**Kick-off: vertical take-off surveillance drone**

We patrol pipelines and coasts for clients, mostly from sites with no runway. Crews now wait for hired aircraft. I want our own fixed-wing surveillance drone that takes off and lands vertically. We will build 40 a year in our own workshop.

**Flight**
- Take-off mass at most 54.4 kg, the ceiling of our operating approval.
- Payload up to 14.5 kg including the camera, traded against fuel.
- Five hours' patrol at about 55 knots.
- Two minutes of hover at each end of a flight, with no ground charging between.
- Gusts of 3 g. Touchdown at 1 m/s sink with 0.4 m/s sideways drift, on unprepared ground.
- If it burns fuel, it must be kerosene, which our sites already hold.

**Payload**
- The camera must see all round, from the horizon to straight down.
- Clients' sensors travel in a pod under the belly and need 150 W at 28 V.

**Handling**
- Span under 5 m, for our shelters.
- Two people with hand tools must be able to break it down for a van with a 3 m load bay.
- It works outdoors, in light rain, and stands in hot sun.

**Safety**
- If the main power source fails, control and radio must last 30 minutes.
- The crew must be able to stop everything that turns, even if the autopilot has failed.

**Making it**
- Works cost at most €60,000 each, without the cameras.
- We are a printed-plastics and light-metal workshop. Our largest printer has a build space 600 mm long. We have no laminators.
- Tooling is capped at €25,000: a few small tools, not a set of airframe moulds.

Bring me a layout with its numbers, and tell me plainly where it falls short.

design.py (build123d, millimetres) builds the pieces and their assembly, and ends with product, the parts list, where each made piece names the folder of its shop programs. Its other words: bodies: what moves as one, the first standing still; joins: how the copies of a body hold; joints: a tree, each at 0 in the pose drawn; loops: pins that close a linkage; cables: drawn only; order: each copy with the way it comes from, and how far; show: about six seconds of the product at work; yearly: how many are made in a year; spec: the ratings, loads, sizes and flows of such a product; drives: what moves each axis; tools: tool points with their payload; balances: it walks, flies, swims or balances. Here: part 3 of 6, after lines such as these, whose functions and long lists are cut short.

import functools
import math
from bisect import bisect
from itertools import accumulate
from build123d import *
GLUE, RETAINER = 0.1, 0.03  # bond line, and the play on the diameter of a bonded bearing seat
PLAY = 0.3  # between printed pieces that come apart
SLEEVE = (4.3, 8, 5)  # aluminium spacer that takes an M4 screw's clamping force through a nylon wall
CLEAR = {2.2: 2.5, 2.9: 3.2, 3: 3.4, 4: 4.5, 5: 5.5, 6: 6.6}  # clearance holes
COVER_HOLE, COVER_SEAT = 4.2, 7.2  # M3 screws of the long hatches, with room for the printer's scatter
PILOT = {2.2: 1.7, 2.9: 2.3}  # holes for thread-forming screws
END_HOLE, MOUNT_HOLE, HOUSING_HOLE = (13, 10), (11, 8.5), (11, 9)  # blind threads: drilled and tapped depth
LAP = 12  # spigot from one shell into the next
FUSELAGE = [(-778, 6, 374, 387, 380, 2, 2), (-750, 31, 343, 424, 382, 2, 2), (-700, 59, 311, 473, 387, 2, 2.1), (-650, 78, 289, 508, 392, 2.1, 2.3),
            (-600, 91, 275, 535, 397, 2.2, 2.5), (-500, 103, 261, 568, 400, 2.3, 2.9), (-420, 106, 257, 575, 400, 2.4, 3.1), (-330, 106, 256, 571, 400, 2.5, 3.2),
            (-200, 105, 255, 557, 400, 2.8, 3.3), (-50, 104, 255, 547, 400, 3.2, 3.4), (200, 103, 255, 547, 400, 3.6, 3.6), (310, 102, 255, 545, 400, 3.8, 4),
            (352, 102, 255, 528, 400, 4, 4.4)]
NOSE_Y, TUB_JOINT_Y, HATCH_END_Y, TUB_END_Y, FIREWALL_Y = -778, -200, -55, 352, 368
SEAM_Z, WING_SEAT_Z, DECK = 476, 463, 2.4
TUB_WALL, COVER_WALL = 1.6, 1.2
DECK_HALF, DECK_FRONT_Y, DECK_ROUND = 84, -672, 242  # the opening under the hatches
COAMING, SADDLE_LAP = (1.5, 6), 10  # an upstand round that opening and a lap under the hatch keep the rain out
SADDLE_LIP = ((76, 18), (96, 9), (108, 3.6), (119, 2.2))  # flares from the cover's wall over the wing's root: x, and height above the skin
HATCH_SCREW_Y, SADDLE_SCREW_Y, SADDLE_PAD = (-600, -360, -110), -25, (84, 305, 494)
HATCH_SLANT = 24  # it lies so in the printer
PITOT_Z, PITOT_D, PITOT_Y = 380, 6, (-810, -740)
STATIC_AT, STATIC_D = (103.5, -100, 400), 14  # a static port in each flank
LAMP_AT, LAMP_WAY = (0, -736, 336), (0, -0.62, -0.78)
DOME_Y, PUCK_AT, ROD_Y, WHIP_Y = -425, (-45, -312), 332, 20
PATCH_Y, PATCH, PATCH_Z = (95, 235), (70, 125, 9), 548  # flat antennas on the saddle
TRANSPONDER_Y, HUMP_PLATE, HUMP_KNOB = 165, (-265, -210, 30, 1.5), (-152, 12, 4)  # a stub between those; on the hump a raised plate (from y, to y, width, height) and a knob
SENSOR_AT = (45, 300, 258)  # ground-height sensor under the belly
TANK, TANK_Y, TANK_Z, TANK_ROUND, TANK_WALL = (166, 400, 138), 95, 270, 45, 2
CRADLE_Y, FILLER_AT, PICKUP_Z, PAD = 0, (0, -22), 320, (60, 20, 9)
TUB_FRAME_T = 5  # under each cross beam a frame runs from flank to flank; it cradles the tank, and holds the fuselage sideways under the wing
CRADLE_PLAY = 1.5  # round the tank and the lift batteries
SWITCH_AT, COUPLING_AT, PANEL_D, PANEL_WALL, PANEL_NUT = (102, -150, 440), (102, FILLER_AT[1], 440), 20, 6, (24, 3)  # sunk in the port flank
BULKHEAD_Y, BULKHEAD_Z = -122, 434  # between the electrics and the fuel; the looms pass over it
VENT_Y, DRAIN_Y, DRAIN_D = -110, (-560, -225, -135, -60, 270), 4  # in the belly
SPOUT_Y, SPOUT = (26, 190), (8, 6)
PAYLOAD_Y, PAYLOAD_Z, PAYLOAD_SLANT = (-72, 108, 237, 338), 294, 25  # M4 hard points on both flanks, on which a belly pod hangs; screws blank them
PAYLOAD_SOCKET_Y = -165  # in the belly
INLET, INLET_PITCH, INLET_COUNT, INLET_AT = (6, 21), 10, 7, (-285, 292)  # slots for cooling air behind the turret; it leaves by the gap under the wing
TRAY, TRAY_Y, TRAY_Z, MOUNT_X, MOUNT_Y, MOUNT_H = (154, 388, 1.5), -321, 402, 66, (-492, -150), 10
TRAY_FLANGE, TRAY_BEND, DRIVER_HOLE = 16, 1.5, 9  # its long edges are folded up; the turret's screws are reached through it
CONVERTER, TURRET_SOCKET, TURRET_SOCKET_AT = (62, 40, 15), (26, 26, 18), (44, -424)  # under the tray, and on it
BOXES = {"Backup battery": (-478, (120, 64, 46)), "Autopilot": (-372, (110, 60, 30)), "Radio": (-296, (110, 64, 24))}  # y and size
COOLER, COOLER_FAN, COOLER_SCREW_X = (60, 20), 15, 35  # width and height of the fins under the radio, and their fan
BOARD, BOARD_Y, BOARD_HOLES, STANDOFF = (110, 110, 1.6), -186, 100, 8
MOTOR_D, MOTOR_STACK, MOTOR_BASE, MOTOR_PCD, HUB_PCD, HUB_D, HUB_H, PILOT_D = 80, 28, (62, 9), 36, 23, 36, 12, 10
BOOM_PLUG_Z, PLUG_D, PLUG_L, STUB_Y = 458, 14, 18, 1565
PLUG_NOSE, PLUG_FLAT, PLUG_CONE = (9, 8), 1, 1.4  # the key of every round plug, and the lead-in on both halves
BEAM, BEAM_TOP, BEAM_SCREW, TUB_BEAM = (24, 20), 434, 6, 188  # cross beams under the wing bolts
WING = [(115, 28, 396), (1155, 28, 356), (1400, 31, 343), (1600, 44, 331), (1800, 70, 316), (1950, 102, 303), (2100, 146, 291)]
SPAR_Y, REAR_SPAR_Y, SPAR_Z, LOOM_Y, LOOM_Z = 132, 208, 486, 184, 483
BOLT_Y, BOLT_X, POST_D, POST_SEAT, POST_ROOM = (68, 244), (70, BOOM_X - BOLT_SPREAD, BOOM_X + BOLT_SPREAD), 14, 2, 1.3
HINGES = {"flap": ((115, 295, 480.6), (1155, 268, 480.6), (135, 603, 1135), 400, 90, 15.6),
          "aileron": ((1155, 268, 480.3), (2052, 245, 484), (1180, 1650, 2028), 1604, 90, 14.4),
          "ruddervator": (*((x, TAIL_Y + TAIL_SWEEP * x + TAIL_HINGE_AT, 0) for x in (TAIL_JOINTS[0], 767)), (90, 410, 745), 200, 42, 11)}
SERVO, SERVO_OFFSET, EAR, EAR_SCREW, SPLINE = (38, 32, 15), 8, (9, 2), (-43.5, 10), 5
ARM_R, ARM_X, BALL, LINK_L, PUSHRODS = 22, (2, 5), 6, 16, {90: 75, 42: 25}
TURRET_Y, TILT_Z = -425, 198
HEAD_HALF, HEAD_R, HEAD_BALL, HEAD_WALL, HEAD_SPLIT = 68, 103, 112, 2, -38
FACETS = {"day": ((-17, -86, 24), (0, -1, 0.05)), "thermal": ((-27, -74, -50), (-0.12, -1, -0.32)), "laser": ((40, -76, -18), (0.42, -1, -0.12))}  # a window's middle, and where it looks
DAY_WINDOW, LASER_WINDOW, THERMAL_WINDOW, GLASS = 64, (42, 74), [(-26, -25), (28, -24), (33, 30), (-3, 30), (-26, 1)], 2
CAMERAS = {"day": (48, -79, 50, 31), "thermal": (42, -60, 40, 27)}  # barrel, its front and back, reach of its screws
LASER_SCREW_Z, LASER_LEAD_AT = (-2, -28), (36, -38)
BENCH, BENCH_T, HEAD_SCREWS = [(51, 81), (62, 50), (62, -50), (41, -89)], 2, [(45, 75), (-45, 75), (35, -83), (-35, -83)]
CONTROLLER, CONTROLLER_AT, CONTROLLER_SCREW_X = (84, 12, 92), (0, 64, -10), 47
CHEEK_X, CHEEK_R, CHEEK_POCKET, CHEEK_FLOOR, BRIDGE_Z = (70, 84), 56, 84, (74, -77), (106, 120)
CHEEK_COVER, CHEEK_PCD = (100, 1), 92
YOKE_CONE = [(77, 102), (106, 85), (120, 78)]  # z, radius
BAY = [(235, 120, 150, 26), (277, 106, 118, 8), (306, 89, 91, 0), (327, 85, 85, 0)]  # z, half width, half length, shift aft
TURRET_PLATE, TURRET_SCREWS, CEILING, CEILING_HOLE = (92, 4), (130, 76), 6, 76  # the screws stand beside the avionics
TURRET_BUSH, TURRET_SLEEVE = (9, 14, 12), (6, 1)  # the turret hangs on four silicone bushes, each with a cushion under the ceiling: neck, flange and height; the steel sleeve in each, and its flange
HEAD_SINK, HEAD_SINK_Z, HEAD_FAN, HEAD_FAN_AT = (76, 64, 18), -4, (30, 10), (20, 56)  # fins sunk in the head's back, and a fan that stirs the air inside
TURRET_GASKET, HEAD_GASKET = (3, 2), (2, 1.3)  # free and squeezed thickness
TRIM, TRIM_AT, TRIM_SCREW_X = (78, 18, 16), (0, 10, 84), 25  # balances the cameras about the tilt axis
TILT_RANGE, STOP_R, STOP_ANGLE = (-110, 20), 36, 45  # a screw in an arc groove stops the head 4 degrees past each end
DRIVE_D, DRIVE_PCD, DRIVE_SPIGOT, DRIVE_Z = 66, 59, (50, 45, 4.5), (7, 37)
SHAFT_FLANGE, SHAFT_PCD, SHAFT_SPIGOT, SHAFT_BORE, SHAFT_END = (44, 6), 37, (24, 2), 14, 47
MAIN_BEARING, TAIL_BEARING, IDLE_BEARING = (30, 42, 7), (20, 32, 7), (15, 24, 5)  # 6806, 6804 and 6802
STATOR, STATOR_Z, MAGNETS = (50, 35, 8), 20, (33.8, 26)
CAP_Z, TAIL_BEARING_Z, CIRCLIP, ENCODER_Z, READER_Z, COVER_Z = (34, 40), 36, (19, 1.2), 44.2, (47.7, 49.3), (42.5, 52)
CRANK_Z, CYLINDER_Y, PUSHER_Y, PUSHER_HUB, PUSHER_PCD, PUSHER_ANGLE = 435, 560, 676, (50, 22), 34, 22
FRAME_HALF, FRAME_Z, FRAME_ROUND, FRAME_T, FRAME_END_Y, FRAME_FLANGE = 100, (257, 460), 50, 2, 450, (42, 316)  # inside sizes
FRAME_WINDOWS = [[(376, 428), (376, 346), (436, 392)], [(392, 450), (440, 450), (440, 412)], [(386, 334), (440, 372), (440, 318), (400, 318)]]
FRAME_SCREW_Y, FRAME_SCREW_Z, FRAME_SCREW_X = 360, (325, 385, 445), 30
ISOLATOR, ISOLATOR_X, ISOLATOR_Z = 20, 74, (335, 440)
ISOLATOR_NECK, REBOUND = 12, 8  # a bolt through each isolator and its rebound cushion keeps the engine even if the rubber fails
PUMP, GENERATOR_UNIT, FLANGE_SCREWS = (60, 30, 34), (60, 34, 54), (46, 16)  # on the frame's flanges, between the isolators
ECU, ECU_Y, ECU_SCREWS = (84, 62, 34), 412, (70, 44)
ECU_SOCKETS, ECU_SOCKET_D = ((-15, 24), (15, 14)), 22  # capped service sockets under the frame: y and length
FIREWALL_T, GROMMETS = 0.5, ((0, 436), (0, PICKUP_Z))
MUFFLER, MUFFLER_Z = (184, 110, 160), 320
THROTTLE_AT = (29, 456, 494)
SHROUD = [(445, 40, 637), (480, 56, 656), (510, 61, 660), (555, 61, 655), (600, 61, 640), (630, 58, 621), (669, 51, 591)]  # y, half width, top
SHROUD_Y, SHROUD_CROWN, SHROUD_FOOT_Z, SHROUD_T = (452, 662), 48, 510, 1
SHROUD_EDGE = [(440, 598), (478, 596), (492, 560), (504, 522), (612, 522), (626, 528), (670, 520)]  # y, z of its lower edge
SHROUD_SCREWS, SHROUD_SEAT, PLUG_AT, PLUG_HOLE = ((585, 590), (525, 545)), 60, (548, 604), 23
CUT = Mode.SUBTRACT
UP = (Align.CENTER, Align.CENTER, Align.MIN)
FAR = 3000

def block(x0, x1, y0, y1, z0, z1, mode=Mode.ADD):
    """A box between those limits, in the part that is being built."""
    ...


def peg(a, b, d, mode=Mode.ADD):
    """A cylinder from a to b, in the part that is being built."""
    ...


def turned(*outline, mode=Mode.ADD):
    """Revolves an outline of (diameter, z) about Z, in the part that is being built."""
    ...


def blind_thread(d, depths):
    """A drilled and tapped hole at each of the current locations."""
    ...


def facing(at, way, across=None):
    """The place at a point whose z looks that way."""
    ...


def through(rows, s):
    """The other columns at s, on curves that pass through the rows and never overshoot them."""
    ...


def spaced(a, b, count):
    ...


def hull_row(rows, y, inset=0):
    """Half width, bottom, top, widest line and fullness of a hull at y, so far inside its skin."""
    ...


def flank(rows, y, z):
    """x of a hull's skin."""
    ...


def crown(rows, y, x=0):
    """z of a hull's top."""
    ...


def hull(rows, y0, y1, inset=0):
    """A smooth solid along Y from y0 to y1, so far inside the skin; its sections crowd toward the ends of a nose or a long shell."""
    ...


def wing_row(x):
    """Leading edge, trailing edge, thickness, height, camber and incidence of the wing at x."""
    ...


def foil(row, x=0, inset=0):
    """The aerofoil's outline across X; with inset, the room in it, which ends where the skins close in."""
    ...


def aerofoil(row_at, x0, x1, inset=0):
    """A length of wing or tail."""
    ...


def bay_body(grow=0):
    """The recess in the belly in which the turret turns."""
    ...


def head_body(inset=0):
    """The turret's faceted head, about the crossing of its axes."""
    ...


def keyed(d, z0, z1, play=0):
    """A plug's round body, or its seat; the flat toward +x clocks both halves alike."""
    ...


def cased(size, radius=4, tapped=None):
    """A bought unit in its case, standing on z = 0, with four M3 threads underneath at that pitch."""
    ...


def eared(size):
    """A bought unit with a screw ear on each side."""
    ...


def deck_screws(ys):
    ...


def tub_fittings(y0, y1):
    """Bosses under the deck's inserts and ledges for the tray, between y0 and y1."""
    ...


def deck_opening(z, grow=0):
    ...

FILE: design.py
def tub_openings(y0, y1):
    """All above the seam but the coaming, the opening in the deck, the inserts' holes and the drains."""
    with BuildPart(mode=Mode.PRIVATE) as holes:
        block(-FAR, FAR, -FAR, FAR, SEAM_Z, FAR)
        extrude(deck_opening(SEAM_Z, COAMING[0]), amount=COAMING[1], mode=CUT)
        extrude(deck_opening(SEAM_Z - DECK - 3), amount=DECK + COAMING[1] + 4)
        for x, y, z in deck_screws([y for y in (*HATCH_SCREW_Y, SADDLE_SCREW_Y) if y0 < y < y1]):
            peg((x, y, z - 10), (x, y, z + 1), 4)
        for y in (y for y in MOUNT_Y if y0 < y < y1):
            for side in (1, -1):
                peg((side * MOUNT_X, y, TRAY_Z - MOUNT_H - 8), (side * MOUNT_X, y, TRAY_Z), 4)
        for y in (y for y in DRAIN_Y + SPOUT_Y if y0 < y < y1):
            peg((0, y, 0), (0, y, hull_row(FUSELAGE, y)[1] + 5), DRAIN_D)
    return holes.part


CEILING_Z = BAY[-1][0]
LAMP_PLACE = facing(LAMP_AT, LAMP_WAY)


def turret_spider(grow=0):
    """A disc with an arm to each of the turret's four bushes."""
    with BuildSketch(mode=Mode.PRIVATE) as spider:
        Circle(TURRET_PLATE[0] / 2 + grow)
        for side in (1, -1):
            SlotCenterToCenter(math.hypot(*TURRET_SCREWS), 16 + 2 * grow, rotation=side * math.degrees(math.atan2(*TURRET_SCREWS[::-1])))
    return spider.sketch


def make_nose_tub():
    end = TUB_JOINT_Y
    with BuildPart() as tub:
        add(hull(FUSELAGE, NOSE_Y, end))
        with BuildPart():  # spigot into the aft tub
            add(hull(FUSELAGE, end - 3, end + LAP, TUB_WALL + GLUE))
            block(-FAR, FAR, -FAR, FAR, SEAM_Z - DECK - PLAY, FAR, CUT)
        with BuildPart(mode=CUT):
            add(hull(FUSELAGE, NOSE_Y + 10, end - 5, TUB_WALL))
            with BuildPart(mode=CUT):
                add(tub_fittings(NOSE_Y, end))
                add(bay_body(TUB_WALL))
                extrude(Pos(0, TURRET_Y, CEILING_Z) * turret_spider(2), amount=CEILING)
                peg((0, NOSE_Y, PITOT_Z), (0, PITOT_Y[1] - 6, PITOT_Z), 12)
                with Locations(LAMP_PLACE):
                    peg((0, 0, -12), (0, 0, 15), 34)
        with BuildPart(mode=CUT):
            add(hull(FUSELAGE, end - 7, end + LAP + 2, 2 * TUB_WALL))
            block(-FAR, FAR, -FAR, FAR, SEAM_Z - DECK - 1, FAR, CUT)
        add(bay_body(), mode=CUT)
        with BuildSketch(Plane.XZ.offset(-INLET_AT[0])), Locations((0, INLET_AT[1])), GridLocations(INLET_PITCH, 0, INLET_COUNT, 1):
            Rectangle(*INLET)
        extrude(amount=70, mode=CUT)
        with BuildPart(mode=CUT):
            add(tub_openings(NOSE_Y, end))
            peg((0, NOSE_Y - 1, PITOT_Z), (0, PITOT_Y[1], PITOT_Z), PITOT_D + 2 * GLUE)
            with Locations(LAMP_PLACE):
                peg((0, 0, -9), (0, 0, 15), 28.2)
                peg((0, 0, -13), (0, 0, 0), 6)
            with Locations((0, TURRET_Y, CEILING_Z)):
                Cylinder(CEILING_HOLE / 2, 20)
                with GridLocations(*TURRET_SCREWS, 2, 2):
                    Cylinder(TURRET_BUSH[0] / 2, 20)
    return tub.part


def frame_section(inset=0):
    """The engine frame's inside, which the aft tub's spigot and the firewall share; x and height."""
    low, high = FRAME_Z
    with BuildSketch(mode=Mode.PRIVATE) as section:
        with Locations((0, low + inset)):
            Rectangle(2 * (FRAME_HALF - inset), high - low - 2 * inset, align=(Align.CENTER, Align.MIN))
        fillet(section.vertices().group_by(Axis.Y)[0], FRAME_ROUND - inset)
    return section.sketch


FRAME_SCREWS = [*(facing((side * FRAME_HALF, FRAME_SCREW_Y, z), (side, 0, 0)) for side in (1, -1) for z in FRAME_SCREW_Z),
                *(facing((side * FRAME_SCREW_X, FRAME_SCREW_Y, FRAME_Z[0]), (0, 0, -1)) for side in (1, -1))]
TUB_BEAM_SEAT = TUB_BEAM / 2 + SLEEVE[2]
TUB_BEAM_SCREWS = [facing((side * TUB_BEAM_SEAT, y + d, BEAM_TOP - BEAM[1] / 2), (side, 0, 0)) for side in (1, -1) for y in BOLT_Y for d in (-BEAM_SCREW, BEAM_SCREW)]
BELLY_Z = FUSELAGE[-1][2]
HARD_POINTS = [Pos(side * round(flank(FUSELAGE, y, PAYLOAD_Z) + 0.3, 1), y, PAYLOAD_Z) * Rot(0, side * (90 + PAYLOAD_SLANT), 0) for side in (1, -1) for y in PAYLOAD_Y]
STATIC_PORTS = [facing((side * STATIC_AT[0], *STATIC_AT[1:]), (side, 0, 0)) for side in (1, -1)]
PAYLOAD_SOCKET = facing((0, PAYLOAD_SOCKET_Y, BELLY_Z + 1), (0, 0, -1))


def tank_body(grow=0):
    with BuildPart(mode=Mode.PRIVATE) as body:
        with Locations((0, TANK_Y, TANK_Z + TANK[2] / 2)):
            Box(*(size + 2 * grow for size in TANK))
        fillet(body.edges(), TANK_ROUND + grow)
    return body.part

def make_aft_tub():
    end = TUB_END_Y
    with BuildPart() as inside:
        for y in BOLT_Y:
            block(-FAR, FAR, y - TUB_FRAME_T / 2, y + TUB_FRAME_T / 2, 0, BEAM_TOP - BEAM[1] - 1)
        block(-TANK[0] / 2 - CRADLE_PLAY, TANK[0] / 2 + CRADLE_PLAY, -FAR, FAR, TANK_Z + TANK[2] / 2, FAR, CUT)  # the tank's way in
        block(-FAR, FAR, CRADLE_Y - 1.5, CRADLE_Y + 1.5, 0, TANK_Z + 70)
        for y in (TANK_Y - TANK[1] / 2 - 6, TANK_Y + TANK[1] / 2 - 24):  # end stops
            for x in (-35, 35):
                block(x - 1.5, x + 1.5, y, y + 30, 0, TANK_Z + 50)
        add(tank_body(CRADLE_PLAY).translate((0, 0, CRADLE_PLAY)), mode=CUT)
        add(tub_fittings(TUB_JOINT_Y, end))
        for side in (1, -1):
            for y in BOLT_Y:
                block(side * TUB_BEAM / 2, side * 120, y - 20, y + 20, BEAM_TOP - BEAM[1] - 12, BEAM_TOP + 12)
        block(-FAR, FAR, BULKHEAD_Y, BULKHEAD_Y + COVER_WALL, 0, BULKHEAD_Z)
        with Locations(HARD_POINTS):
            peg((0, 0, -9), (0, 0, 3), 12)
        with Locations(STATIC_PORTS):
            peg((0, 0, -4), (0, 0, 3), STATIC_D + 4)
        with Locations(PAYLOAD_SOCKET):
            peg((0, 0, -PANEL_WALL), (0, 0, 3), PANEL_D + 12)
        peg((0, ROD_Y, 0), (0, ROD_Y, BELLY_Z + 8), 30)
        peg((*SENSOR_AT[:2], 0), (*SENSOR_AT[:2], BELLY_Z + 10), 32)
        peg((0, VENT_Y, 0), (0, VENT_Y, BELLY_Z + 12), 10)
        for x, y, z in (SWITCH_AT, COUPLING_AT):
            peg((x - PANEL_WALL, y, z), (120, y, z), PANEL_D + 12)
    with BuildPart() as tub:
        add(hull(FUSELAGE, TUB_JOINT_Y, end))
        extrude(Plane.XZ.offset(-end + 1) * frame_section(), amount=end - 1 - FIREWALL_Y)
        for y in SPOUT_Y:
            peg((0, y, BELLY_Z - SPOUT[1]), (0, y, BELLY_Z + 1), SPOUT[0])
        with BuildPart(mode=CUT):
            add(hull(FUSELAGE, TUB_JOINT_Y - 1, end - 3, TUB_WALL))
            add(inside.part, mode=CUT)
        with BuildPart(mode=CUT):
            add(tub_openings(TUB_JOINT_Y, end))
            block(-FAR, FAR, WING[0][1] - 1, FAR, WING_SEAT_Z, FAR)
            extrude(Plane.XZ.offset(-end + 5) * frame_section(9), amount=-30)
            with Locations(FRAME_SCREWS):
                Cylinder(2.5, 20)
            with Locations(TUB_BEAM_SCREWS):
                Cylinder(SLEEVE[1] / 2 + GLUE, 14)
            with Locations(HARD_POINTS):
                peg((0, 0, -7.5), (0, 0, 0), 5)
                peg((0, 0, 0), (0, 0, 3), 8.4)
            with Locations(STATIC_PORTS):
                peg((0, 0, -5), (0, 0, 0), 6 + 2 * GLUE)
                peg((0, 0, 0), (0, 0, 3), STATIC_D + 2 * GLUE)
            with Locations(PAYLOAD_SOCKET):
                peg((0, 0, -PANEL_WALL - 1), (0, 0, 0), PANEL_D + 2 * PLAY)
                peg((0, 0, 0), (0, 0, 3), PANEL_D + 7)
            peg((0, ROD_Y, BELLY_Z - 5), (0, ROD_Y, BELLY_Z + 9), 8.4)
            peg((0, ROD_Y, BELLY_Z - 5), (0, ROD_Y, BELLY_Z + 1), 27)
            with Locations(SENSOR_AT):
                peg((0, 0, -1), (0, 0, 9), 16.2)
                peg((0, 0, -9), (0, 0, 0), 27)
            peg((0, VENT_Y, 0), (0, VENT_Y, BELLY_Z + 13), 5.2)
            for x, y, z in (SWITCH_AT, COUPLING_AT):
                peg((x - PANEL_WALL - 1, y, z), (120, y, z), PANEL_D + 2 * PLAY)
                peg((x, y, z), (120, y, z), PANEL_D + 7)
    return tub.part


def cover_screws(spots):
    """Sunk seats, 3 above those points, for a cover's screws."""
    for x, y, z in spots:
        peg((x, y, z - 1), (x, y, z + 4), COVER_HOLE)
        peg((x, y, z + 3), (x, y, z + 80), COVER_SEAT)


DOME_Z, PUCK_Z = round(crown(FUSELAGE, DOME_Y)) - 1, round(crown(FUSELAGE, *PUCK_AT[::-1])) + 1
HATCH_PLACE = Pos(0, HATCH_END_Y, SEAM_Z) * Rot(-HATCH_SLANT, 0, 0)


def make_nose_hatch():
    spots, (start, end, wide, proud), (knob_y, knob_d, knob_h) = deck_screws(HATCH_SCREW_Y), HUMP_PLATE, HUMP_KNOB
    knob_z = round(crown(FUSELAGE, knob_y))
    with BuildPart(mode=Mode.PRIVATE) as hatch:
        add(hull(FUSELAGE, NOSE_Y + 50, HATCH_END_Y))
        with BuildPart():
            with BuildSketch(Plane.XY.offset(SEAM_Z + 40)), Locations((0, (start + end) / 2)):
                RectangleRounded(wide, end - start, 5)
            extrude(amount=80)
            add(hull(FUSELAGE, start - 10, end + 10, -proud), mode=Mode.INTERSECT)
        peg((0, knob_y, knob_z - 5), (0, knob_y, knob_z + knob_h), knob_d)
        with BuildPart(mode=CUT):
            add(hull(FUSELAGE, NOSE_Y + 49, HATCH_END_Y + 1, COVER_WALL))
            with BuildPart(mode=CUT):
                block(-FAR, FAR, -FAR, DECK_FRONT_Y - 14, 0, FAR)
                for x, y, z in spots:
                    block(x - math.copysign(5, x), math.copysign(120, x), y - 5, y + 5, z - 1, FAR)
                peg((0, DOME_Y, DOME_Z - 5), (0, DOME_Y, FAR), 66)
                peg((*PUCK_AT, PUCK_Z - 11), (*PUCK_AT, FAR), 37)
        peg((*PUCK_AT, PUCK_Z - 11), (*PUCK_AT, PUCK_Z), 22)
        with BuildPart(mode=CUT):
            block(-FAR, FAR, -FAR, FAR, 0, SEAM_Z)
            cover_screws(spots)
            peg((0, DOME_Y, DOME_Z - 6), (0, DOME_Y, FAR), 8.4)
            peg((0, DOME_Y, DOME_Z - 2), (0, DOME_Y, FAR), 58)
            peg((*PUCK_AT, PUCK_Z), (*PUCK_AT, FAR), 33)
            peg((*PUCK_AT, PUCK_Z - 12), (*PUCK_AT, FAR), 8.4)
    with BuildPart() as slanted:
        add(hatch.part.transform_shape(Matrix(HATCH_PLACE.inverse().wrapped.Transformation())))
    return slanted.part


SADDLE_SCREWS = deck_screws([SADDLE_SCREW_Y]) + [(side * SADDLE_PAD[0], *SADDLE_PAD[1:]) for side in (1, -1)]


def make_saddle_cover():
    front = HATCH_END_Y + 2 * PLAY
    with BuildPart() as lip:
        add(Solid.make_loft([foil(wing_row(0), x, -high) for x, high in SADDLE_LIP]))
        block(-FAR, FAR, HINGES["flap"][0][1] - 25, FAR, 0, FAR, CUT)
        mirror(about=Plane.YZ)
    with BuildPart() as cover:
        add(hull(FUSELAGE, front, TUB_END_Y))
        add(hull(FUSELAGE, front - SADDLE_LAP, front + 2, COVER_WALL + PLAY))
        add(lip.part)
        add(hull(FUSELAGE, front - SADDLE_LAP - 1, front + 5, 2 * COVER_WALL + PLAY), mode=CUT)
        with BuildPart(mode=CUT):
            add(hull(FUSELAGE, front + 3, TUB_END_Y - 2, COVER_WALL))
            with BuildPart(mode=CUT):
                for x, y, z in SADDLE_SCREWS:
                    block(x - math.copysign(5, x), math.copysign(120, x), y - 5, y + 5, z - 1, FAR)
        for y in PATCH_Y:
            block(-PATCH[0] / 2, PATCH[0] / 2, y - PATCH[1] / 2, y + PATCH[1] / 2, PATCH_Z - 3.5, PATCH_Z)
        for y in (WHIP_Y, TRANSPONDER_Y):
            peg((0, y, PATCH_Z - 8), (0, y, PATCH_Z), 14)
        add(aerofoil(wing_row, -120, 120, -2 * PLAY), mode=CUT)
        with BuildPart(mode=CUT):
            block(-FAR, FAR, -FAR, FAR, 0, SEAM_Z)
            block(-FAR, FAR, WING[0][1] - 0.7, SPAR_Y, 0, SEAM_Z + 6)
            cover_screws(SADDLE_SCREWS)
            for x, y, z in SADDLE_SCREWS[2:]:
                peg((x, y, z - 15), (x, y, z), 12.6)
            for y in (WHIP_Y, TRANSPONDER_Y):
                peg((0, y, PATCH_Z - 9), (0, y, FAR), 5)
            for y in PATCH_Y:
                peg((0, y, PATCH_Z - 9), (0, y, FAR), 8)
    return cover.part


def make_fuel_tank():
    with BuildPart() as tank:
        add(tank_body())
        add(tank_body(-TANK_WALL), mode=CUT)
        peg((*FILLER_AT, TANK_Z + TANK[2] - 10), (*FILLER_AT, FAR), 24, CUT)
        peg((0, TANK_Y, PICKUP_Z), (0, FAR, PICKUP_Z), 10, CUT)
    return tank.part


def box_pitch(name):
    return [size - 14 for size in BOXES[name][1][:2]]


def tray_openings():
    with BuildSketch(mode=Mode.PRIVATE) as openings:
        for name, (y, size) in BOXES.items():
            with Locations((0, y)):
                RectangleRounded(*((2 * COOLER_SCREW_X + 12, COOLER[0] + 3) if name == "Radio" else (size[0] - 30, size[1] - 22)), 4)
                with GridLocations(*box_pitch(name), 2, 2):
                    Circle(CLEAR[3] / 2)
        with Locations((0, BOARD_Y)):
            with GridLocations(0, 68, 1, 2):
                RectangleRounded(76, 20, 6)
            with GridLocations(BOARD_HOLES, BOARD_HOLES, 2, 2):
                Circle(2.1)  # for clinch standoffs
            with GridLocations(*corner_pitch(CONVERTER), 2, 2):
                Circle(CLEAR[3] / 2)
        with Locations([(side * MOUNT_X, y) for y in MOUNT_Y for side in (1, -1)]):
            Circle(CLEAR[3] / 2)
        with Locations(TURRET_SOCKET_AT), GridLocations(*corner_pitch(TURRET_SOCKET), 2, 2):
            Circle(CLEAR[3] / 2)
        with Locations((0, TURRET_Y)):
            SlotOverall(44, 22)  # the turret's plug passes
            with GridLocations(*TURRET_SCREWS, 2, 2):
                Circle(DRIVER_HOLE / 2)
    return openings.sketch


def make_tray():
    wide, long, thick = TRAY
    with BuildPart() as tray:
        with BuildSketch(Plane.XZ.offset(-TRAY_Y)):
            with BuildLine():
                FilletPolyline((thick - wide / 2, TRAY_FLANGE), (thick - wide / 2, thick), (wide / 2 - thick, thick), (wide / 2 - thick, TRAY_FLANGE), radius=TRAY_BEND)
                offset(amount=thick, side=Side.RIGHT)
            make_face()
        extrude(amount=long / 2, both=True)
        extrude(tray_openings(), amount=thick, dir=(0, 0, 1), mode=CUT)
    return tray.part


def corner_pitch(size):
    return [length - 8 for length in size[:2]]


def make_backup_converter():
    return cased(CONVERTER, tapped=corner_pitch(CONVERTER))


def make_turret_socket():
    with BuildPart() as socket:
        add(cased(TURRET_SOCKET, tapped=corner_pitch(TURRET_SOCKET)))
        add(plug_mouth(*PLUG_NOSE).translate((0, 0, TURRET_SOCKET[2])), mode=CUT)
    return socket.part


def plug_mouth(d, length, cone=PLUG_CONE):
    """The recess that takes a plug's nose, below z = 0."""
    with BuildPart(mode=Mode.PRIVATE) as mouth:
        add(keyed(d, -length - 0.5, 0, GLUE))
        turned((0, 0), (d + cone, 0), (d - 2 * PLUG_FLAT, -cone / 2 - PLUG_FLAT), (0, -cone / 2 - PLUG_FLAT))
    return mouth.part


def round_socket(d=PLUG_D, length=PLUG_L, nose=PLUG_NOSE, cone=PLUG_CONE):
    """Its face lies on z = 0, its body below."""
    with BuildPart(mode=Mode.PRIVATE) as socket:
        add(keyed(d, -length, 0))
        add(plug_mouth(*nose, cone), mode=CUT)
    return socket.part


def round_plug(d=PLUG_D, length=PLUG_L, nose=PLUG_NOSE, cone=PLUG_CONE):
    """Its face lies on z = 0, its body above."""
    with BuildPart(mode=Mode.PRIVATE) as plug:
        add(keyed(nose[0], -nose[1], 0))
        turned((0, -nose[1]), (nose[0] - 2 * cone, -nose[1]), (nose[0] + 1, 2 * cone + 1 - nose[1]), (nose[0] + 1, 0), (0, 0), mode=Mode.INTERSECT)
        add(keyed(d, 0, length))
    return plug.part


def make_power_board():
    with BuildPart() as board:
        with BuildSketch():
            RectangleRounded(*BOARD[:2], 3)
            with GridLocations(BOARD_HOLES, BOARD_HOLES, 2, 2):
                Circle(1.6, mode=CUT)
        extrude(amount=BOARD[2])
    return board.part


def make_firewall():
    with BuildPart() as wall:
        with BuildSketch():
            add(frame_section(0.5))
            with Locations(*GROMMETS):
                Circle(10, mode=CUT)
        extrude(amount=FIREWALL_T)
    return wall.part


def make_backup_battery():
    return cased(BOXES["Backup battery"][1], tapped=box_pitch("Backup battery"))


def make_autopilot():
    return cased(BOXES["Autopilot"][1], tapped=box_pitch("Autopilot"))


def make_radio():
    with BuildPart() as radio:
        add(cased(BOXES["Radio"][1], tapped=box_pitch("Radio")))
        with GridLocations(2 * COOLER_SCREW_X, 0, 2, 1):
            Cylinder(1.5, 8, align=UP, mode=CUT)
    return radio.part


def heat_sink(wide, long, high):
    """A 3 mm base on z = 0, with fins along Y."""
    with BuildPart(mode=Mode.PRIVATE) as sink:
        Box(wide, long, high, align=UP)
        count = round(wide / 6)
        with Locations((0, 0, 3)), GridLocations((wide - 1.2) / count, 0, count, 1):
            Box((wide - 1.2) / count - 1.2, long, high, align=UP, mode=CUT)
    return sink.part


def fan(wide, high):
    with BuildPart(mode=Mode.PRIVATE) as part:
        with BuildSketch():
            RectangleRounded(wide, wide, 2)
            Circle(wide / 2 - 1, mode=CUT)
            Circle(wide / 4)
            with PolarLocations(wide / 3, 7):
                Rectangle(wide / 3 - 0.5, wide / 12)
        extrude(amount=high)
    return part.part


def make_radio_cooler():
    """z = 0 lies on the radio's underside."""
    wide, high = COOLER
    with BuildPart() as cooler:
        add(heat_sink(wide, wide, high))
        add(fan(wide, COOLER_FAN).translate((0, 0, high)))
        with BuildSketch():
            SlotCenterToCenter(2 * COOLER_SCREW_X, 9)
            with GridLocations(2 * COOLER_SCREW_X, 0, 2, 1):
                Circle(CLEAR[3] / 2, mode=CUT)
        extrude(amount=3)
    return cooler.part


def make_patch_antenna():
    with BuildPart() as antenna:
        add(cased(PATCH, 10))
        peg((0, 0, -7), (0, 0, 1), 7.8)
    return antenna.part


# Small bought parts that are round: diameter, z
ROUND = {"Dome antenna": [(0, -9), (8, -9), (8, 0), (50, 0), (60, 5), (60, 12), (48, 24), (40, 26), (38, 36), (26, 40), (0, 40)],
         "Puck antenna": [(0, -17), (8, -17), (8, 0), (30, 0), (32, 4), (28, 10), (14, 14), (0, 14)],
         "Rod antenna": [(0, -13), (8, -13), (8, 0), (26, 0), (26, 4), (14, 12), (11, 14), (10, 97), (6, 99), (0, 99)],
         "Whip antenna": [(0, -6), (4, -6), (4, 0), (10, 0), (10, 5), (4, 14), (2, 16), (2, 152), (6, 153), (6, 166), (0, 167)],
         "Stub antenna": [(0, -11), (4.9, -11), (4.9, 0), (9, 0), (9, 8), (7, 10), (7, 36), (4, 39), (0, 39)],
         "Transponder antenna": [(0, -8), (4.9, -8), (4.9, 0), (13, 0), (13, 7), (9, 8), (9, 13), (14, 15), (14, 32), (12, 34), (0, 34)],
         "Height sensor": [(0, -12), (16, -12), (16, 0), (26, 0), (26, 8), (18, 14), (0, 14)],
         "Nose lamp": [(0, -9), (28, -9), (28, 4), (24, 9), (14, 13), (0, 14)],
         "Tip light": [(0, -4.5), (4.9, -4.5), (4.9, 0), (7, 0), (7, 3), (4, 6), (0, 6.5)],
         "Main switch": [(0, -22), (PANEL_D, -22), (PANEL_D, 0), (PANEL_D + 6, 0), (PANEL_D + 4, 2), (12.1, 2), (12.1, -12), (0, -12)],
         "Refuel coupling": [(5, -18), (7, -18), (7, -12), (PANEL_D, -12), (PANEL_D, 0), (PANEL_D + 6, 0), (PANEL_D + 4, 2), (11, 2), (11, -6), (5, -6)],
         "Filler": [(0, -12), (24, -12), (24, 0), (36, 0), (36, 4), (30, 4), (30, 8), (38, 8), (38, 18), (34, 20), (0, 20)],
         "Fuel pickup": [(3, -40), (10, -40), (10, 0), (16, 0), (16, 4), (5, 4), (5, 18), (3, 18)],
         "Grommet": [(15, -2), (20, -2), (22.5, -0.6), (22.5, 0), (20, 0), (20, FIREWALL_T), (25, FIREWALL_T), (25, 1.7), (24, 2.5), (15, 2.5)],
         "Tray mount": [(0, -5), (3, -5), (3, 0), (10, 0), (10, MOUNT_H), (3, MOUNT_H), (3, 4), (0, 4)],
         "Static port": [(1.5, -14), (4, -14), (4, -6), (6, -6), (6, 0), (STATIC_D, 0), (STATIC_D, 0.8), (1.5, 0.8)],
         "Payload socket": [(0, -20), (PANEL_D, -20), (PANEL_D, 0), (PANEL_D + 6, 0), (PANEL_D + 6, 2), (PANEL_D + 2, 2), (PANEL_D + 2, 5), (PANEL_D, 6), (0, 6)],
         "Turret bush": [(TURRET_SLEEVE[0], 0), (TURRET_BUSH[0], 0), (TURRET_BUSH[0], CEILING), (TURRET_BUSH[1], CEILING), TURRET_BUSH[1:], (TURRET_SLEEVE[0], TURRET_BUSH[2])],
         "Turret cushion": [(TURRET_SLEEVE[0], -TURRET_GASKET[1]), (TURRET_BUSH[1], -TURRET_GASKET[1]), (TURRET_BUSH[1], 0), (TURRET_SLEEVE[0], 0)],
         "Turret sleeve": [(SLEEVE[0], -TURRET_GASKET[1]), (TURRET_SLEEVE[0], -TURRET_GASKET[1]), (TURRET_SLEEVE[0], TURRET_BUSH[2]), TURRET_BUSH[1:],
                           (TURRET_BUSH[1], TURRET_BUSH[2] + TURRET_SLEEVE[1]), (SLEEVE[0], TURRET_BUSH[2] + TURRET_SLEEVE[1])],
         "Engine isolator": [(6.4, 0), (ISOLATOR, 0), (ISOLATOR, ISOLATOR), (ISOLATOR_NECK, ISOLATOR), (ISOLATOR_NECK, ISOLATOR + FRAME_T), (6.4, ISOLATOR + FRAME_T)]}


def round_part(name):
    with BuildPart(mode=Mode.PRIVATE) as part:
        turned(*ROUND[name])
    return part.part


def make_switch_barrel():
    with BuildPart() as barrel:
        peg((0, 0, -11.9), (0, 0, 2), 12)
        block(-4, 4, -0.8, 0.8, -6, 2, CUT)  # for the key
    return barrel.part


# ---------------------------------------------------------------- Engine bay

def make_engine_frame():
    """One sheet, rolled to the fuselage's section, with a flange for the isolators on each side."""
    (wide, low), top = FRAME_FLANGE, FRAME_Z[1]
    with BuildPart() as frame:
        with BuildSketch(Plane.XZ.offset(-TUB_END_Y - 0.5)):
            with BuildLine():
                FilletPolyline((-FRAME_HALF, top), (-FRAME_HALF, FRAME_Z[0]), (FRAME_HALF, FRAME_Z[0]), (FRAME_HALF, top), radius=FRAME_ROUND)
                offset(amount=FRAME_T, side=Side.RIGHT)
            make_face()
        extrude(amount=TUB_END_Y + 0.5 - FRAME_END_Y)
        with BuildSketch(Plane.XY.offset(low)) as flange:
            with BuildLine():
                corner = CenterArc((FRAME_HALF - FRAME_T, FRAME_END_Y), FRAME_T, 0, 90)
                Line(corner @ 1, (FRAME_HALF - wide, FRAME_END_Y + FRAME_T))
                offset(amount=FRAME_T, side=Side.RIGHT)
            make_face()
            mirror(about=Plane.YZ)
        extrude(amount=top - low)
        with BuildSketch(Plane.YZ):
            add(frame_windows())
        extrude(amount=2 * FRAME_HALF, both=True, mode=CUT)
        with Locations(FRAME_SCREWS):
            Cylinder(CLEAR[4] / 2, 4 * FRAME_T, mode=CUT)
        with Locations(ISOLATORS):
            Cylinder(ISOLATOR_NECK / 2 + GLUE, 2 * ISOLATOR + 4 * FRAME_T, mode=CUT)
        with Locations(FLANGE_SEATS), GridLocations(*FLANGE_SCREWS, 2, 2):
            Cylinder(CLEAR[3] / 2, 4 * FRAME_T, mode=CUT)
        with Locations([(0, ECU_Y + y, FRAME_Z[0]) for y, _ in ECU_SOCKETS]):
            Cylinder(ECU_SOCKET_D / 2 + 0.5, 4 * FRAME_T, mode=CUT)
        with Locations((0, ECU_Y, FRAME_Z[0])), GridLocations(*ECU_SCREWS, 2, 2):
            Cylinder(CLEAR[3] / 2, 4 * FRAME_T, mode=CUT)
    return frame.part


def frame_windows():
    with BuildSketch(mode=Mode.PRIVATE) as windows:
        for corners in FRAME_WINDOWS:
            Polygon(*corners, align=None)
        fillet(windows.vertices(), 4)
    return windows.sketch


ENGINE_Y = FRAME_END_Y + 2 * FRAME_T + ISOLATOR  # face of the engine's mounting spider
ISOLATORS = [facing((side * ISOLATOR_X, ENGINE_Y, z), (0, -1, 0)) for side in (1, -1) for z in ISOLATOR_Z]
FLANGE_SEATS = [facing((side * ISOLATOR_X, FRAME_END_Y + FRAME_T, sum(ISOLATOR_Z) / 2), (0, -1, 0), (0, 0, 1)) for side in (1, -1)]
THROTTLE_PLACE = facing(THROTTLE_AT, (0, 0, 1), (-1, 0, 0))
CRANK_PLACE = facing((0, PUSHER_Y, CRANK_Z), (0, 1, 0), (math.sin(math.radians(PUSHER_ANGLE)), 0, math.cos(math.radians(PUSHER_ANGLE))))


def make_engine():
    """Crankcase, finned cylinder, spark plug, throttle body, air filter and mounting spider."""
    x, y, z = THROTTLE_AT
    with BuildPart() as engine:
        with Locations(facing((0, 0, CRANK_Z), (0, 1, 0))):
            turned((0, ENGINE_Y + 4), (80, ENGINE_Y + 4), (96, ENGINE_Y + 20), (96, 600), (48, 622), (48, 636), (88, 636), (88, 652), (20.1, 652), (20.1, 510), (0, 510))
        with BuildSketch(Plane.XZ.offset(-ENGINE_Y - 4)):
            for side in (1, -1):
                for high in ISOLATOR_Z:
                    SlotCenterPoint((side * ISOLATOR_X / 2, (high + CRANK_Z) / 2), (side * ISOLATOR_X, high), 20)
        extrude(amount=-8)
        with Locations(ISOLATORS):
            peg((0, 0, 0), (0, 0, -22), ISOLATOR - 2)
        with Locations((0, CYLINDER_Y, 0)):
            turned((0, CRANK_Z + 30), (60, CRANK_Z + 30), (60, 616), (24, 620), (24, 636), (0, 636))
        for high in spaced(504, 588, 13):
            with BuildSketch(Plane.XY.offset(high)), Locations((0, CYLINDER_Y)):
                RectangleRounded(96, 92, 16)
            extrude(amount=2)
        peg((0, *PLUG_AT), (-50, *PLUG_AT), 12)  # spark plug
        for at in SHROUD_SCREWS:
            peg((-SHROUD_SEAT, *at), (SHROUD_SEAT, *at), 9)
        block(-38, 38, CYLINDER_Y - 20, CYLINDER_Y + 20, 484, 500)  # exhaust ports
        peg((0, y - 16, z), (0, CYLINDER_Y - 20, z), 32)
        peg((0, y - 44, z), (0, y - 16, z), 52)
        peg((-19, y, z), (19, y, z), 12)
        block(x + SERVO[0] + 3.4, x + SERVO[0] + 10, y - 8, ENGINE_Y + 12, z - 10, z - EAR[1] / 2)  # bracket of the throttle servo
        block(x + SERVO[0] + 3.4, x + SERVO[0] + 10, ENGINE_Y + 4, ENGINE_Y + 12, ISOLATOR_Z[1] + 6, z - 10)
        with BuildPart(mode=CUT):
            peg((0, y - 14, z), (0, y + 30, z), 22)
            peg((-15, y, z), (20, y, z), 8.1)
            with Locations(ISOLATORS):
                peg((0, 0, 1), (0, 0, -20), 6)
            for at in SHROUD_SCREWS:
                for side in (1, -1):
                    peg((side * (SHROUD_SEAT - 10), *at), (side * 70, *at), 4)
            with Locations(THROTTLE_PLACE):
                for d in (-EAR_SCREW[1], EAR_SCREW[1]):
                    peg((EAR_SCREW[0], d - SERVO_OFFSET, 0), (EAR_SCREW[0], d - SERVO_OFFSET, -11), 3)
    return engine.part


def make_crankshaft():
    """With the starter-generator's drum and the propeller flange; z = 0 is the flange's face."""
    with BuildPart() as crank:
        turned((0, 510.2 - PUSHER_Y), (20, 510.2 - PUSHER_Y), (20, -23.8), (30, -23.8), (30, -22), (90, -22), (90, -44), (104, -44), (104, -20), (100, -16), (PUSHER_HUB[0], -14), (PUSHER_HUB[0], 0),
               (PILOT_D, 0), (PILOT_D, PUSHER_HUB[1] - 1), (0, PUSHER_HUB[1] - 1))
        with PolarLocations(PUSHER_PCD / 2, 4, 45):
            Hole(2.5, 13)
    return crank.part


def make_throttle_spindle():
    """In the throttle servo's frame: a socket for its spline, and the butterfly."""
    middle = THROTTLE_AT[0]
    with BuildPart() as spindle:
        peg((ARM_X[0], 0, 0), (middle + 14, 0, 0), 8)
        peg((middle, -0.5, 0), (middle, 0.5, 0), 21.4)
        peg((0, 0, 0), (ARM_X[1], 0, 0), SPLINE, CUT)
    return spindle.part


def make_muffler():
    """A welded box that wraps the crankcase, with a bolted flange in front, and two lugs and an outlet stub on each side."""
    wide, long, high = MUFFLER
    with BuildPart() as muffler:
        with Locations((0, CYLINDER_Y, MUFFLER_Z)):
            Box(wide, long, high, align=UP)
        fillet(muffler.edges(), 14)
        for z in (MUFFLER_Z + 55, MUFFLER_Z + 112):  # weld beads
            with BuildSketch(Plane.XY.offset(z)), Locations((0, CYLINDER_Y)):
                RectangleRounded(wide + 3, long + 3, 15.5)
            extrude(amount=3)
        with BuildSketch(Plane.XZ.offset(long / 2 - CYLINDER_Y)), Locations((0, MUFFLER_Z + high / 2 + 8)):
            RectangleRounded(wide + 2, high - 16, 8)
        extrude(amount=-3)
        with BuildSketch(Plane.YZ), Locations((CYLINDER_Y, MUFFLER_Z + 40)), GridLocations(long / 2, 0, 2, 1):
            SlotOverall(26, 10)
        extrude(amount=wide / 2 + 1.5, both=True)
        block(-52, 52, 0, FAR, CRANK_Z - 54, FAR, CUT)
        for side in (1, -1):
            for z in spaced(MUFFLER_Z + 30, MUFFLER_Z + high - 10, 4):
                peg((side * (wide / 2 - 5), CYLINDER_Y - long / 2 - 3, z), (side * (wide / 2 - 5), CYLINDER_Y - long / 2 + 1, z), 7)
            block(side * 38, side * 72, CYLINDER_Y - 18, CYLINDER_Y + 18, 485, 499)
            block(side * 54, side * 72, CYLINDER_Y - 18, CYLINDER_Y + 18, 470, 486)
            peg((side * 80, CYLINDER_Y + 32, 460), (side * 80, CYLINDER_Y + 32, 502), 18)
            peg((side * 80, CYLINDER_Y + 32, 470), (side * 80, CYLINDER_Y + 32, 503), 16, CUT)
    return muffler.part


def make_plug_cap():
    y, z = PLUG_AT
    with BuildPart() as cap:
        peg((-40, y, z), (-78, y, z), 20)
        peg((-69, y, z), (-69, y - 56, z), 15)
        peg((-39, y, z), (-50, y, z), 11.6, CUT)
    return cap.part


def make_engine_controller():
    with BuildPart() as controller:
        add(cased(ECU, tapped=ECU_SCREWS))
        for y, long in ECU_SOCKETS:
            with Locations((0, y, 0)):
                turned((0, -long), (ECU_SOCKET_D - 6, -long), (ECU_SOCKET_D, 3 - long), (ECU_SOCKET_D, 0), (0, 0))
    return controller.part


def make_fuel_pump():
    return cased(PUMP, tapped=FLANGE_SCREWS)


def make_generator_controller():
    return cased(GENERATOR_UNIT, tapped=FLANGE_SCREWS)


def shroud_body(inset=0):
    """Flat flanks under an elliptic crown, so far inside the skin."""
    sections = []
    for y in spaced(SHROUD[0][0], SHROUD[-1][0], 17):
        (half, top), ahead = through(SHROUD, y), through(SHROUD, y + 1)
        wide, high = (size - inset * math.hypot(1, later - now) for size, now, later in zip((half, SHROUD_CROWN), (half, top), ahead))
        arch = Edge.make_ellipse(wide, high, Plane((0, y, top - SHROUD_CROWN), x_dir=(1, 0, 0), z_dir=(0, -1, 0)), 0, 180)
        corners = [arch @ 1, *(Vector(side * wide, y, SHROUD_FOOT_Z) for side in (-1, 1)), arch @ 0]
        sections.append(Wire([arch, *map(Edge.make_line, corners, corners[1:])]))
    return Solid.make_loft(sections)


def make_shroud():
    with BuildPart() as shroud:
        add(shroud_body())
        add(shroud_body(SHROUD_T), mode=CUT)
        block(-FAR, FAR, *SHROUD_Y, 0, FAR, Mode.INTERSECT)
        with BuildPart(mode=CUT):
            with BuildSketch(Plane.YZ):
                Polygon(*SHROUD_EDGE[::-1], (SHROUD_EDGE[0][0], 0), (SHROUD_EDGE[-1][0], 0), align=None)
            extrude(amount=100, both=True)
            peg((-40, *PLUG_AT), (-80, *PLUG_AT), PLUG_HOLE)
            for at in SHROUD_SCREWS:
                peg((-80, *at), (80, *at), CLEAR[4])
    return shroud.part


# ---------------------------------------------------------------- Turret, about the crossing of its axes

def window_plane(name):
    at, way = FACETS[name]
    return Plane(at, x_dir=Vector(0, 0, 1).cross(Vector(way)), z_dir=way)


def window_outline(name, grow=0):
    with BuildSketch(mode=Mode.PRIVATE) as outline:
        if name == "day":
            Circle(DAY_WINDOW / 2 + grow)
        elif name == "laser":
            SlotOverall(LASER_WINDOW[1] + 2 * grow, LASER_WINDOW[0] + 2 * grow, rotation=90)
        else:
            Polygon(*THERMAL_WINDOW, align=None)
            fillet(outline.vertices(), 6)
            if grow:
                offset(amount=grow)
    return outline.sketch


def window(name):
    with BuildPart(mode=Mode.PRIVATE) as glass:
        extrude(window_outline(name), amount=-GLASS)
    return glass.part


def make_head_front():
    with BuildPart() as head:
        add(head_body())
        with BuildPart(mode=CUT):
            add(head_body(HEAD_WALL))
            for name in FACETS:  # a ledge behind each pane
                extrude(window_plane(name) * window_outline(name, 2), amount=-GLASS - 2, mode=CUT)
            for x, z in HEAD_SCREWS:
                peg((x, HEAD_SPLIT - BENCH_T, z), (x, -HEAD_BALL, z), 8, CUT)
        with BuildPart(mode=CUT):
            block(-FAR, FAR, HEAD_SPLIT - HEAD_GASKET[1], FAR, -FAR, FAR)
            for name in FACETS:
                extrude(window_plane(name) * window_outline(name, GLUE), amount=GLASS, both=True)
                extrude(window_plane(name) * window_outline(name, -2), amount=-GLASS - 3)
            for x, z in HEAD_SCREWS:
                peg((x, HEAD_SPLIT, z), (x, HEAD_SPLIT - 13, z), PILOT[2.9])
    return head.part


SPLIT_PLANE = Plane((0, HEAD_SPLIT, 0), x_dir=(1, 0, 0), z_dir=(0, -1, 0))


def make_head_gasket():
    """Follows the wall where the head parts; the bench between the screws' bosses sets its squeeze."""
    outer, inner = (SPLIT_PLANE.to_local_coords(section(head_body(inset), SPLIT_PLANE)) for inset in (0, HEAD_WALL + 1))
    with BuildPart() as gasket:
        with BuildSketch():
            add(outer)
            add(inner, mode=CUT)
        extrude(amount=HEAD_GASKET[0])
    return gasket.part


def make_trim_weight():
    """Its z runs forward from the face that it sits on."""
    long, thick, high = TRIM
    with BuildPart() as weight:
        Box(long, high, thick, align=UP)
        with Locations((0, 0, thick)), GridLocations(2 * TRIM_SCREW_X, 0, 2, 1):
            Hole(CLEAR[2.9] / 2, thick)
    return weight.part


def stop_groove(wide, deep):
    """The arc in the head's starboard side in which the stop screw runs."""
    with BuildPart(mode=Mode.PRIVATE) as groove:
        with BuildSketch(Plane.YZ.offset(-HEAD_HALF - 1)):
            with BuildLine(mode=Mode.PRIVATE):
                arc = CenterArc((0, 0), STOP_R, STOP_ANGLE + TILT_RANGE[0] - 3, TILT_RANGE[1] - TILT_RANGE[0] + 6)
            SlotArc(arc, wide)
        extrude(amount=deep + 1)
    return groove.part


STOP_PLACE = Rot(STOP_ANGLE, 0, 0) * facing((CHEEK_FLOOR[1], STOP_R, 0), (-1, 0, 0))
TILT_DRIVE = facing((CHEEK_X[0], 0, 0), (-1, 0, 0), (0, 0, 1))  # in the turret's frame
PAN_DRIVE = facing((0, 0, BRIDGE_Z[1]), (0, 0, 1), (-1, 0, 0))
FAN_SCREWS = [(side * (HEAD_FAN[0] / 2 - 3), side * (3 - HEAD_FAN[0] / 2)) for side in (1, -1)]
SHAFT_SCREWS = [Rot(0, 0, angle) * Pos(SHAFT_PCD / 2, 0, 0) for angle in (-90, 0, 90)]


def countersink(d):
    """Hole and seat for an ISO 10642 screw whose head lies at the origin."""
    turned((0, 0.5), (2.24 * d, 0.5), (2.24 * d, 0), (CLEAR[d], (CLEAR[d] - 2.24 * d) / 2), (CLEAR[d], -6), (0, -6), mode=CUT)


def sink_pocket(grow, ahead, mode=Mode.ADD):
    """The heat sink is sealed into this opening, and the controller is screwed down on its base."""
    half, high = HEAD_SINK[0] / 2 + grow, HEAD_SINK[1] / 2 + grow
    block(-half, half, CONTROLLER_AT[1] + CONTROLLER[1] / 2 - ahead, FAR, HEAD_SINK_Z - high, HEAD_SINK_Z + high, mode)


def make_head_fan():
    with BuildPart() as part:
        add(fan(*HEAD_FAN))
        with Locations(FAN_SCREWS):
            Cylinder(CLEAR[2.9] / 2, HEAD_FAN[1], align=UP, mode=CUT)
    return part.part

def make_head_rear():
    (x, y, z), wall = CONTROLLER_AT, CHEEK_X[0] - DRIVE_Z[0]
    trim_y, trim_z = TRIM_AT[1] + TRIM[1] / 2, TRIM_AT[2]
    with BuildPart() as head:
        add(head_body())
        with BuildPart(mode=CUT):
            add(head_body(HEAD_WALL))
            peg((wall, 0, 0), (HEAD_HALF, 0, 0), DRIVE_D + 4, CUT)
            peg((IDLE_BEARING[2] + 2 - HEAD_HALF, 0, 0), (-HEAD_HALF, 0, 0), IDLE_BEARING[1] + 8, CUT)
            for at_x, at_z in HEAD_SCREWS:
                peg((at_x, HEAD_SPLIT - 1, at_z), (at_x, HEAD_BALL, at_z), 9.6, CUT)
            for side in (1, -1):
                peg((side * CONTROLLER_SCREW_X, y + CONTROLLER[1] / 2, z), (side * CONTROLLER_SCREW_X, HEAD_BALL, z), 8, CUT)
                peg((side * TRIM_SCREW_X, trim_y, trim_z), (side * TRIM_SCREW_X, HEAD_BALL, trim_z), 10, CUT)
            add(stop_groove(9.5, 5.5), mode=CUT)
            sink_pocket(HEAD_WALL, 0, CUT)
        with BuildPart(mode=CUT):
            block(-FAR, FAR, -FAR, HEAD_SPLIT, -FAR, FAR)
            peg((wall - 1, 0, 0), (FAR, 0, 0), DRIVE_SPIGOT[0] + PLAY + GLUE)
            peg((IDLE_BEARING[2] - HEAD_HALF, 0, 0), (-FAR, 0, 0), IDLE_BEARING[1] + RETAINER)
            peg((-50, 0, 0), (-FAR, 0, 0), IDLE_BEARING[1] - 3)
            for at_x, at_z in HEAD_SCREWS:
                peg((at_x, HEAD_SPLIT - 1, at_z), (at_x, HEAD_BALL, at_z), CLEAR[2.9])
                peg((at_x, HEAD_SPLIT + 5, at_z), (at_x, HEAD_BALL, at_z), 6.6)
            for side in (1, -1):
                peg((side * CONTROLLER_SCREW_X, y, z), (side * CONTROLLER_SCREW_X, y + CONTROLLER[1] / 2 + 8, z), PILOT[2.9])
                peg((side * TRIM_SCREW_X, trim_y - 1, trim_z), (side * TRIM_SCREW_X, trim_y + 11, trim_z), PILOT[2.9])
            add(stop_groove(5, 3.8))
            sink_pocket(GLUE, 1)
        with Locations(facing((HEAD_HALF, 0, 0), (1, 0, 0), (0, 0, 1))), PolarLocations(DRIVE_PCD / 2, 4, 45):
            countersink(3)
    return head.part


def make_yoke():
    (inner, outer), (low, top) = CHEEK_X, BRIDGE_Z
    with BuildPart() as yoke:
        with BuildSketch(Plane.YZ):
            Circle(CHEEK_R)
            Rectangle(2 * CHEEK_R, top, align=(Align.CENTER, Align.MIN))
        extrude(amount=outer, both=True)
        chamfer([e for e in yoke.edges() if abs(abs(e.center().X) - outer) < 0.01 and e.center().Z < top - 1], 3)
        turned((0, -FAR), (2 * YOKE_CONE[0][1], -FAR), *((2 * r, z) for z, r in YOKE_CONE), (0, top), mode=Mode.INTERSECT)
        with BuildPart(mode=CUT):
            block(-inner, inner, -FAR, FAR, -FAR, low)
            for side, floor in zip((1, -1), CHEEK_FLOOR):
                peg((floor, 0, 0), (side * FAR, 0, 0), CHEEK_POCKET)
                with Locations(facing((side * (outer - CHEEK_COVER[1]), 0, 0), (side, 0, 0), (0, 0, 1))):
                    Cylinder(CHEEK_COVER[0] / 2 + PLAY, 5, align=UP)
                    with PolarLocations(CHEEK_PCD / 2, 4, 45):
                        Cylinder(PILOT[2.2] / 2, 16)
            peg((-inner + 1, 0, 0), (-outer, 0, 0), 20 + GLUE)
            with Locations(STOP_PLACE):
                Cylinder(2.5, 16)
            with Locations(facing((-outer, 0, 0), (1, 0, 0), (0, 0, 1))), Locations(SHAFT_SCREWS):
                Cylinder(PILOT[2.9] / 2, 30)
            for drive in (TILT_DRIVE, PAN_DRIVE):
                with Locations(drive):
                    peg((0, 0, 1), (0, 0, -SHAFT_SPIGOT[1] - 0.2), SHAFT_SPIGOT[0] + GLUE)
                    peg((0, 0, 0), (0, 0, -11), SHAFT_BORE)
                    with Locations(SHAFT_SCREWS):
                        Cylinder(CLEAR[3] / 2, 10)
                        peg((0, 0, -4), (0, 0, -15), 6.6)
            block(inner - 1, inner + SHAFT_SPIGOT[1] + 0.2, -(SHAFT_SPIGOT[0] + GLUE) / 2, (SHAFT_SPIGOT[0] + GLUE) / 2, -FAR, 0)  # the tilt shaft slides in from below
            block(0, 74, -4.7, 4.7, low + 2, top - 3)  # way for the cables
            block(inner + 2, 79.5, -4.7, 4.7, 30, low + 5)
            for y in (-38, 38):
                block(-48, 48, y - 12, y + 12, low + 2.5, top + 1)
            for side in (1, -1):  # pockets inside the cheeks
                for y in (-24, 24):
                    block(side * (inner - 1), side * (outer - 2.5), y - 16, y + 16, 54, 84)
    return yoke.part


def make_cheek_cover():
    with BuildPart() as cover:
        with BuildSketch():
            Circle(CHEEK_COVER[0] / 2)
            with PolarLocations(CHEEK_PCD / 2, 4, 45):
                Circle(CLEAR[2.2] / 2, mode=CUT)
        extrude(amount=CHEEK_COVER[1])
    return cover.part


def camera_screws(name):
    (x, _, z), _ = FACETS[name]
    return [(x, high) for high in LASER_SCREW_Z] if name == "laser" else [(x + side * CAMERAS[name][3], z) for side in (1, -1)]


def make_optical_bench():
    """Its y is the height."""
    with BuildPart() as bench:
        with BuildSketch() as outline:
            Polygon(*BENCH[::-1], *((-x, z) for x, z in BENCH), align=None)
            fillet(outline.vertices(), 4)
            for name, (d, *_) in CAMERAS.items():
                with Locations(FACETS[name][0][::2]):
                    Circle(d / 2 + 0.2, mode=CUT)
            with Locations([at for name in FACETS for at in camera_screws(name)] + HEAD_SCREWS):
                Circle(CLEAR[3] / 2, mode=CUT)
            with Locations(LASER_LEAD_AT):
                Circle(3, mode=CUT)
            with Locations((-HEAD_FAN_AT[0], 65)):
                SlotOverall(32, 18, mode=CUT)
            with Locations(HEAD_FAN_AT):
                Circle(HEAD_FAN[0] / 2 - 2, mode=CUT)
                with Locations([(x, -z) for x, z in FAN_SCREWS]):
                    Circle(PILOT[2.9] / 2, mode=CUT)
        extrude(amount=BENCH_T)
    return bench.part


def camera(name):
    (x, _, z), (d, front, back, reach), face = FACETS[name][0], CAMERAS[name], HEAD_SPLIT - BENCH_T
    with BuildPart(mode=Mode.PRIVATE) as part:
        peg((x, front, z), (x, back, z), d)
        peg((x, front, z), (x, front + 2, z), d - 6, CUT)
        with BuildSketch(Plane.XZ.offset(-face)), Locations((x, z)):
            SlotCenterToCenter(2 * reach, 9)
            with GridLocations(2 * reach, 0, 2, 1):
                Circle(1.5, mode=CUT)
        extrude(amount=7)
    return part.part


def make_rangefinder():
    (x, _, z), face = FACETS["laser"][0], HEAD_SPLIT - BENCH_T
    with BuildPart() as laser:
        with BuildSketch(Plane.XZ.offset(-face)), Locations((x - 1, z)):
            RectangleRounded(24, 52, 8)
        extrude(amount=22)
        for at_x, at_z in camera_screws("laser"):
            peg((at_x, face, at_z), (at_x, face - 8, at_z), 3, CUT)
    return laser.part


def make_head_controller():
    """Gyros and video encoder; it stands on z = 0."""
    wide, thick, high = CONTROLLER
    return eared((wide, high, thick))


SHOULDER_Z = SHAFT_FLANGE[1]
SHAFT = [(SHAFT_BORE, -SHAFT_SPIGOT[1]), (SHAFT_SPIGOT[0] - 1, -SHAFT_SPIGOT[1]), (SHAFT_SPIGOT[0], 0.5 - SHAFT_SPIGOT[1]), (SHAFT_SPIGOT[0], 0), (SHAFT_FLANGE[0], 0), (SHAFT_FLANGE[0], SHOULDER_Z),
         (33, SHOULDER_Z), (33, DRIVE_Z[0]), (MAIN_BEARING[0] - RETAINER, DRIVE_Z[0]), (MAIN_BEARING[0] - RETAINER, 14.5), (29, 15), (29, STATOR_Z), (MAGNETS[1] - 0.05, STATOR_Z), (MAGNETS[1] - 0.05, 29), (23, 30.5), (23, TAIL_BEARING_Z - 0.5),
         (TAIL_BEARING[0] - RETAINER, TAIL_BEARING_Z - 0.5), (TAIL_BEARING[0] - RETAINER, SHAFT_END - 0.5), (TAIL_BEARING[0] - 1, SHAFT_END), (SHAFT_BORE, SHAFT_END)]  # diameter, z
CIRCLIP_Z = TAIL_BEARING_Z + TAIL_BEARING[2]
HOUSING = [(DRIVE_SPIGOT[1], DRIVE_SPIGOT[2]), (DRIVE_SPIGOT[0] - 1, DRIVE_SPIGOT[2]), (DRIVE_SPIGOT[0], DRIVE_SPIGOT[2] + 0.5), (DRIVE_SPIGOT[0], DRIVE_Z[0]), (DRIVE_D, DRIVE_Z[0]), (DRIVE_D, DRIVE_Z[1]),
           (STATOR[0] + 1.05, DRIVE_Z[1]), (STATOR[0] + 0.05, DRIVE_Z[1] - 0.5), (STATOR[0] + 0.05, STATOR_Z), (47.6, STATOR_Z), (47.6, 15.2), (39, 15.2), (39, 14), (MAIN_BEARING[1] + RETAINER, 14), (MAIN_BEARING[1] + RETAINER, DRIVE_Z[0] + 0.5),
           (MAIN_BEARING[1] + 1, DRIVE_Z[0]), (DRIVE_SPIGOT[1], DRIVE_Z[0])]
CAP = [(29, CAP_Z[0]), (STATOR[0] - 1, CAP_Z[0]), (STATOR[0], CAP_Z[0] + 0.5), (STATOR[0], DRIVE_Z[1]), (DRIVE_D, DRIVE_Z[1]), (DRIVE_D, CAP_Z[1]), (37, CAP_Z[1]), (37, CIRCLIP_Z),
       (TAIL_BEARING[1] + 1, CIRCLIP_Z), (TAIL_BEARING[1] + RETAINER, CIRCLIP_Z - 0.5), (TAIL_BEARING[1] + RETAINER, TAIL_BEARING_Z), (29, TAIL_BEARING_Z)]
TRUNNION = [(0, 0), (SHAFT_FLANGE[0], 0), (SHAFT_FLANGE[0], 3), (20, 3), (20, 10.5), (17, 11), (17, 12), (IDLE_BEARING[0] - RETAINER, 12), (IDLE_BEARING[0] - RETAINER, 17.5), (IDLE_BEARING[0] - 1, 18), (0, 18)]
LEAD_R, LEAD_HOLE = 21.5, 4  # where the motor's leads pass the cap


def make_drive_shaft():
    with BuildPart() as shaft:
        turned(*SHAFT)
        turned((CIRCLIP[0], CIRCLIP_Z), (30, CIRCLIP_Z), (30, CIRCLIP_Z + 1.3), (CIRCLIP[0], CIRCLIP_Z + 1.3), mode=CUT)
        with Locations(SHAFT_SCREWS):
            Cylinder(1.5, SHOULDER_Z, align=UP, mode=CUT)
    return shaft.part


def make_drive_housing():
    with BuildPart() as housing:
        turned(*HOUSING)
        with Locations(facing((0, 0, DRIVE_Z[0]), (0, 0, -1), (1, 0, 0))), PolarLocations(DRIVE_PCD / 2, 4, 45):
            blind_thread(3, HOUSING_HOLE)
        with Locations((0, 0, DRIVE_Z[1])), PolarLocations(DRIVE_PCD / 2, 4):
            blind_thread(3, HOUSING_HOLE)
    return housing.part
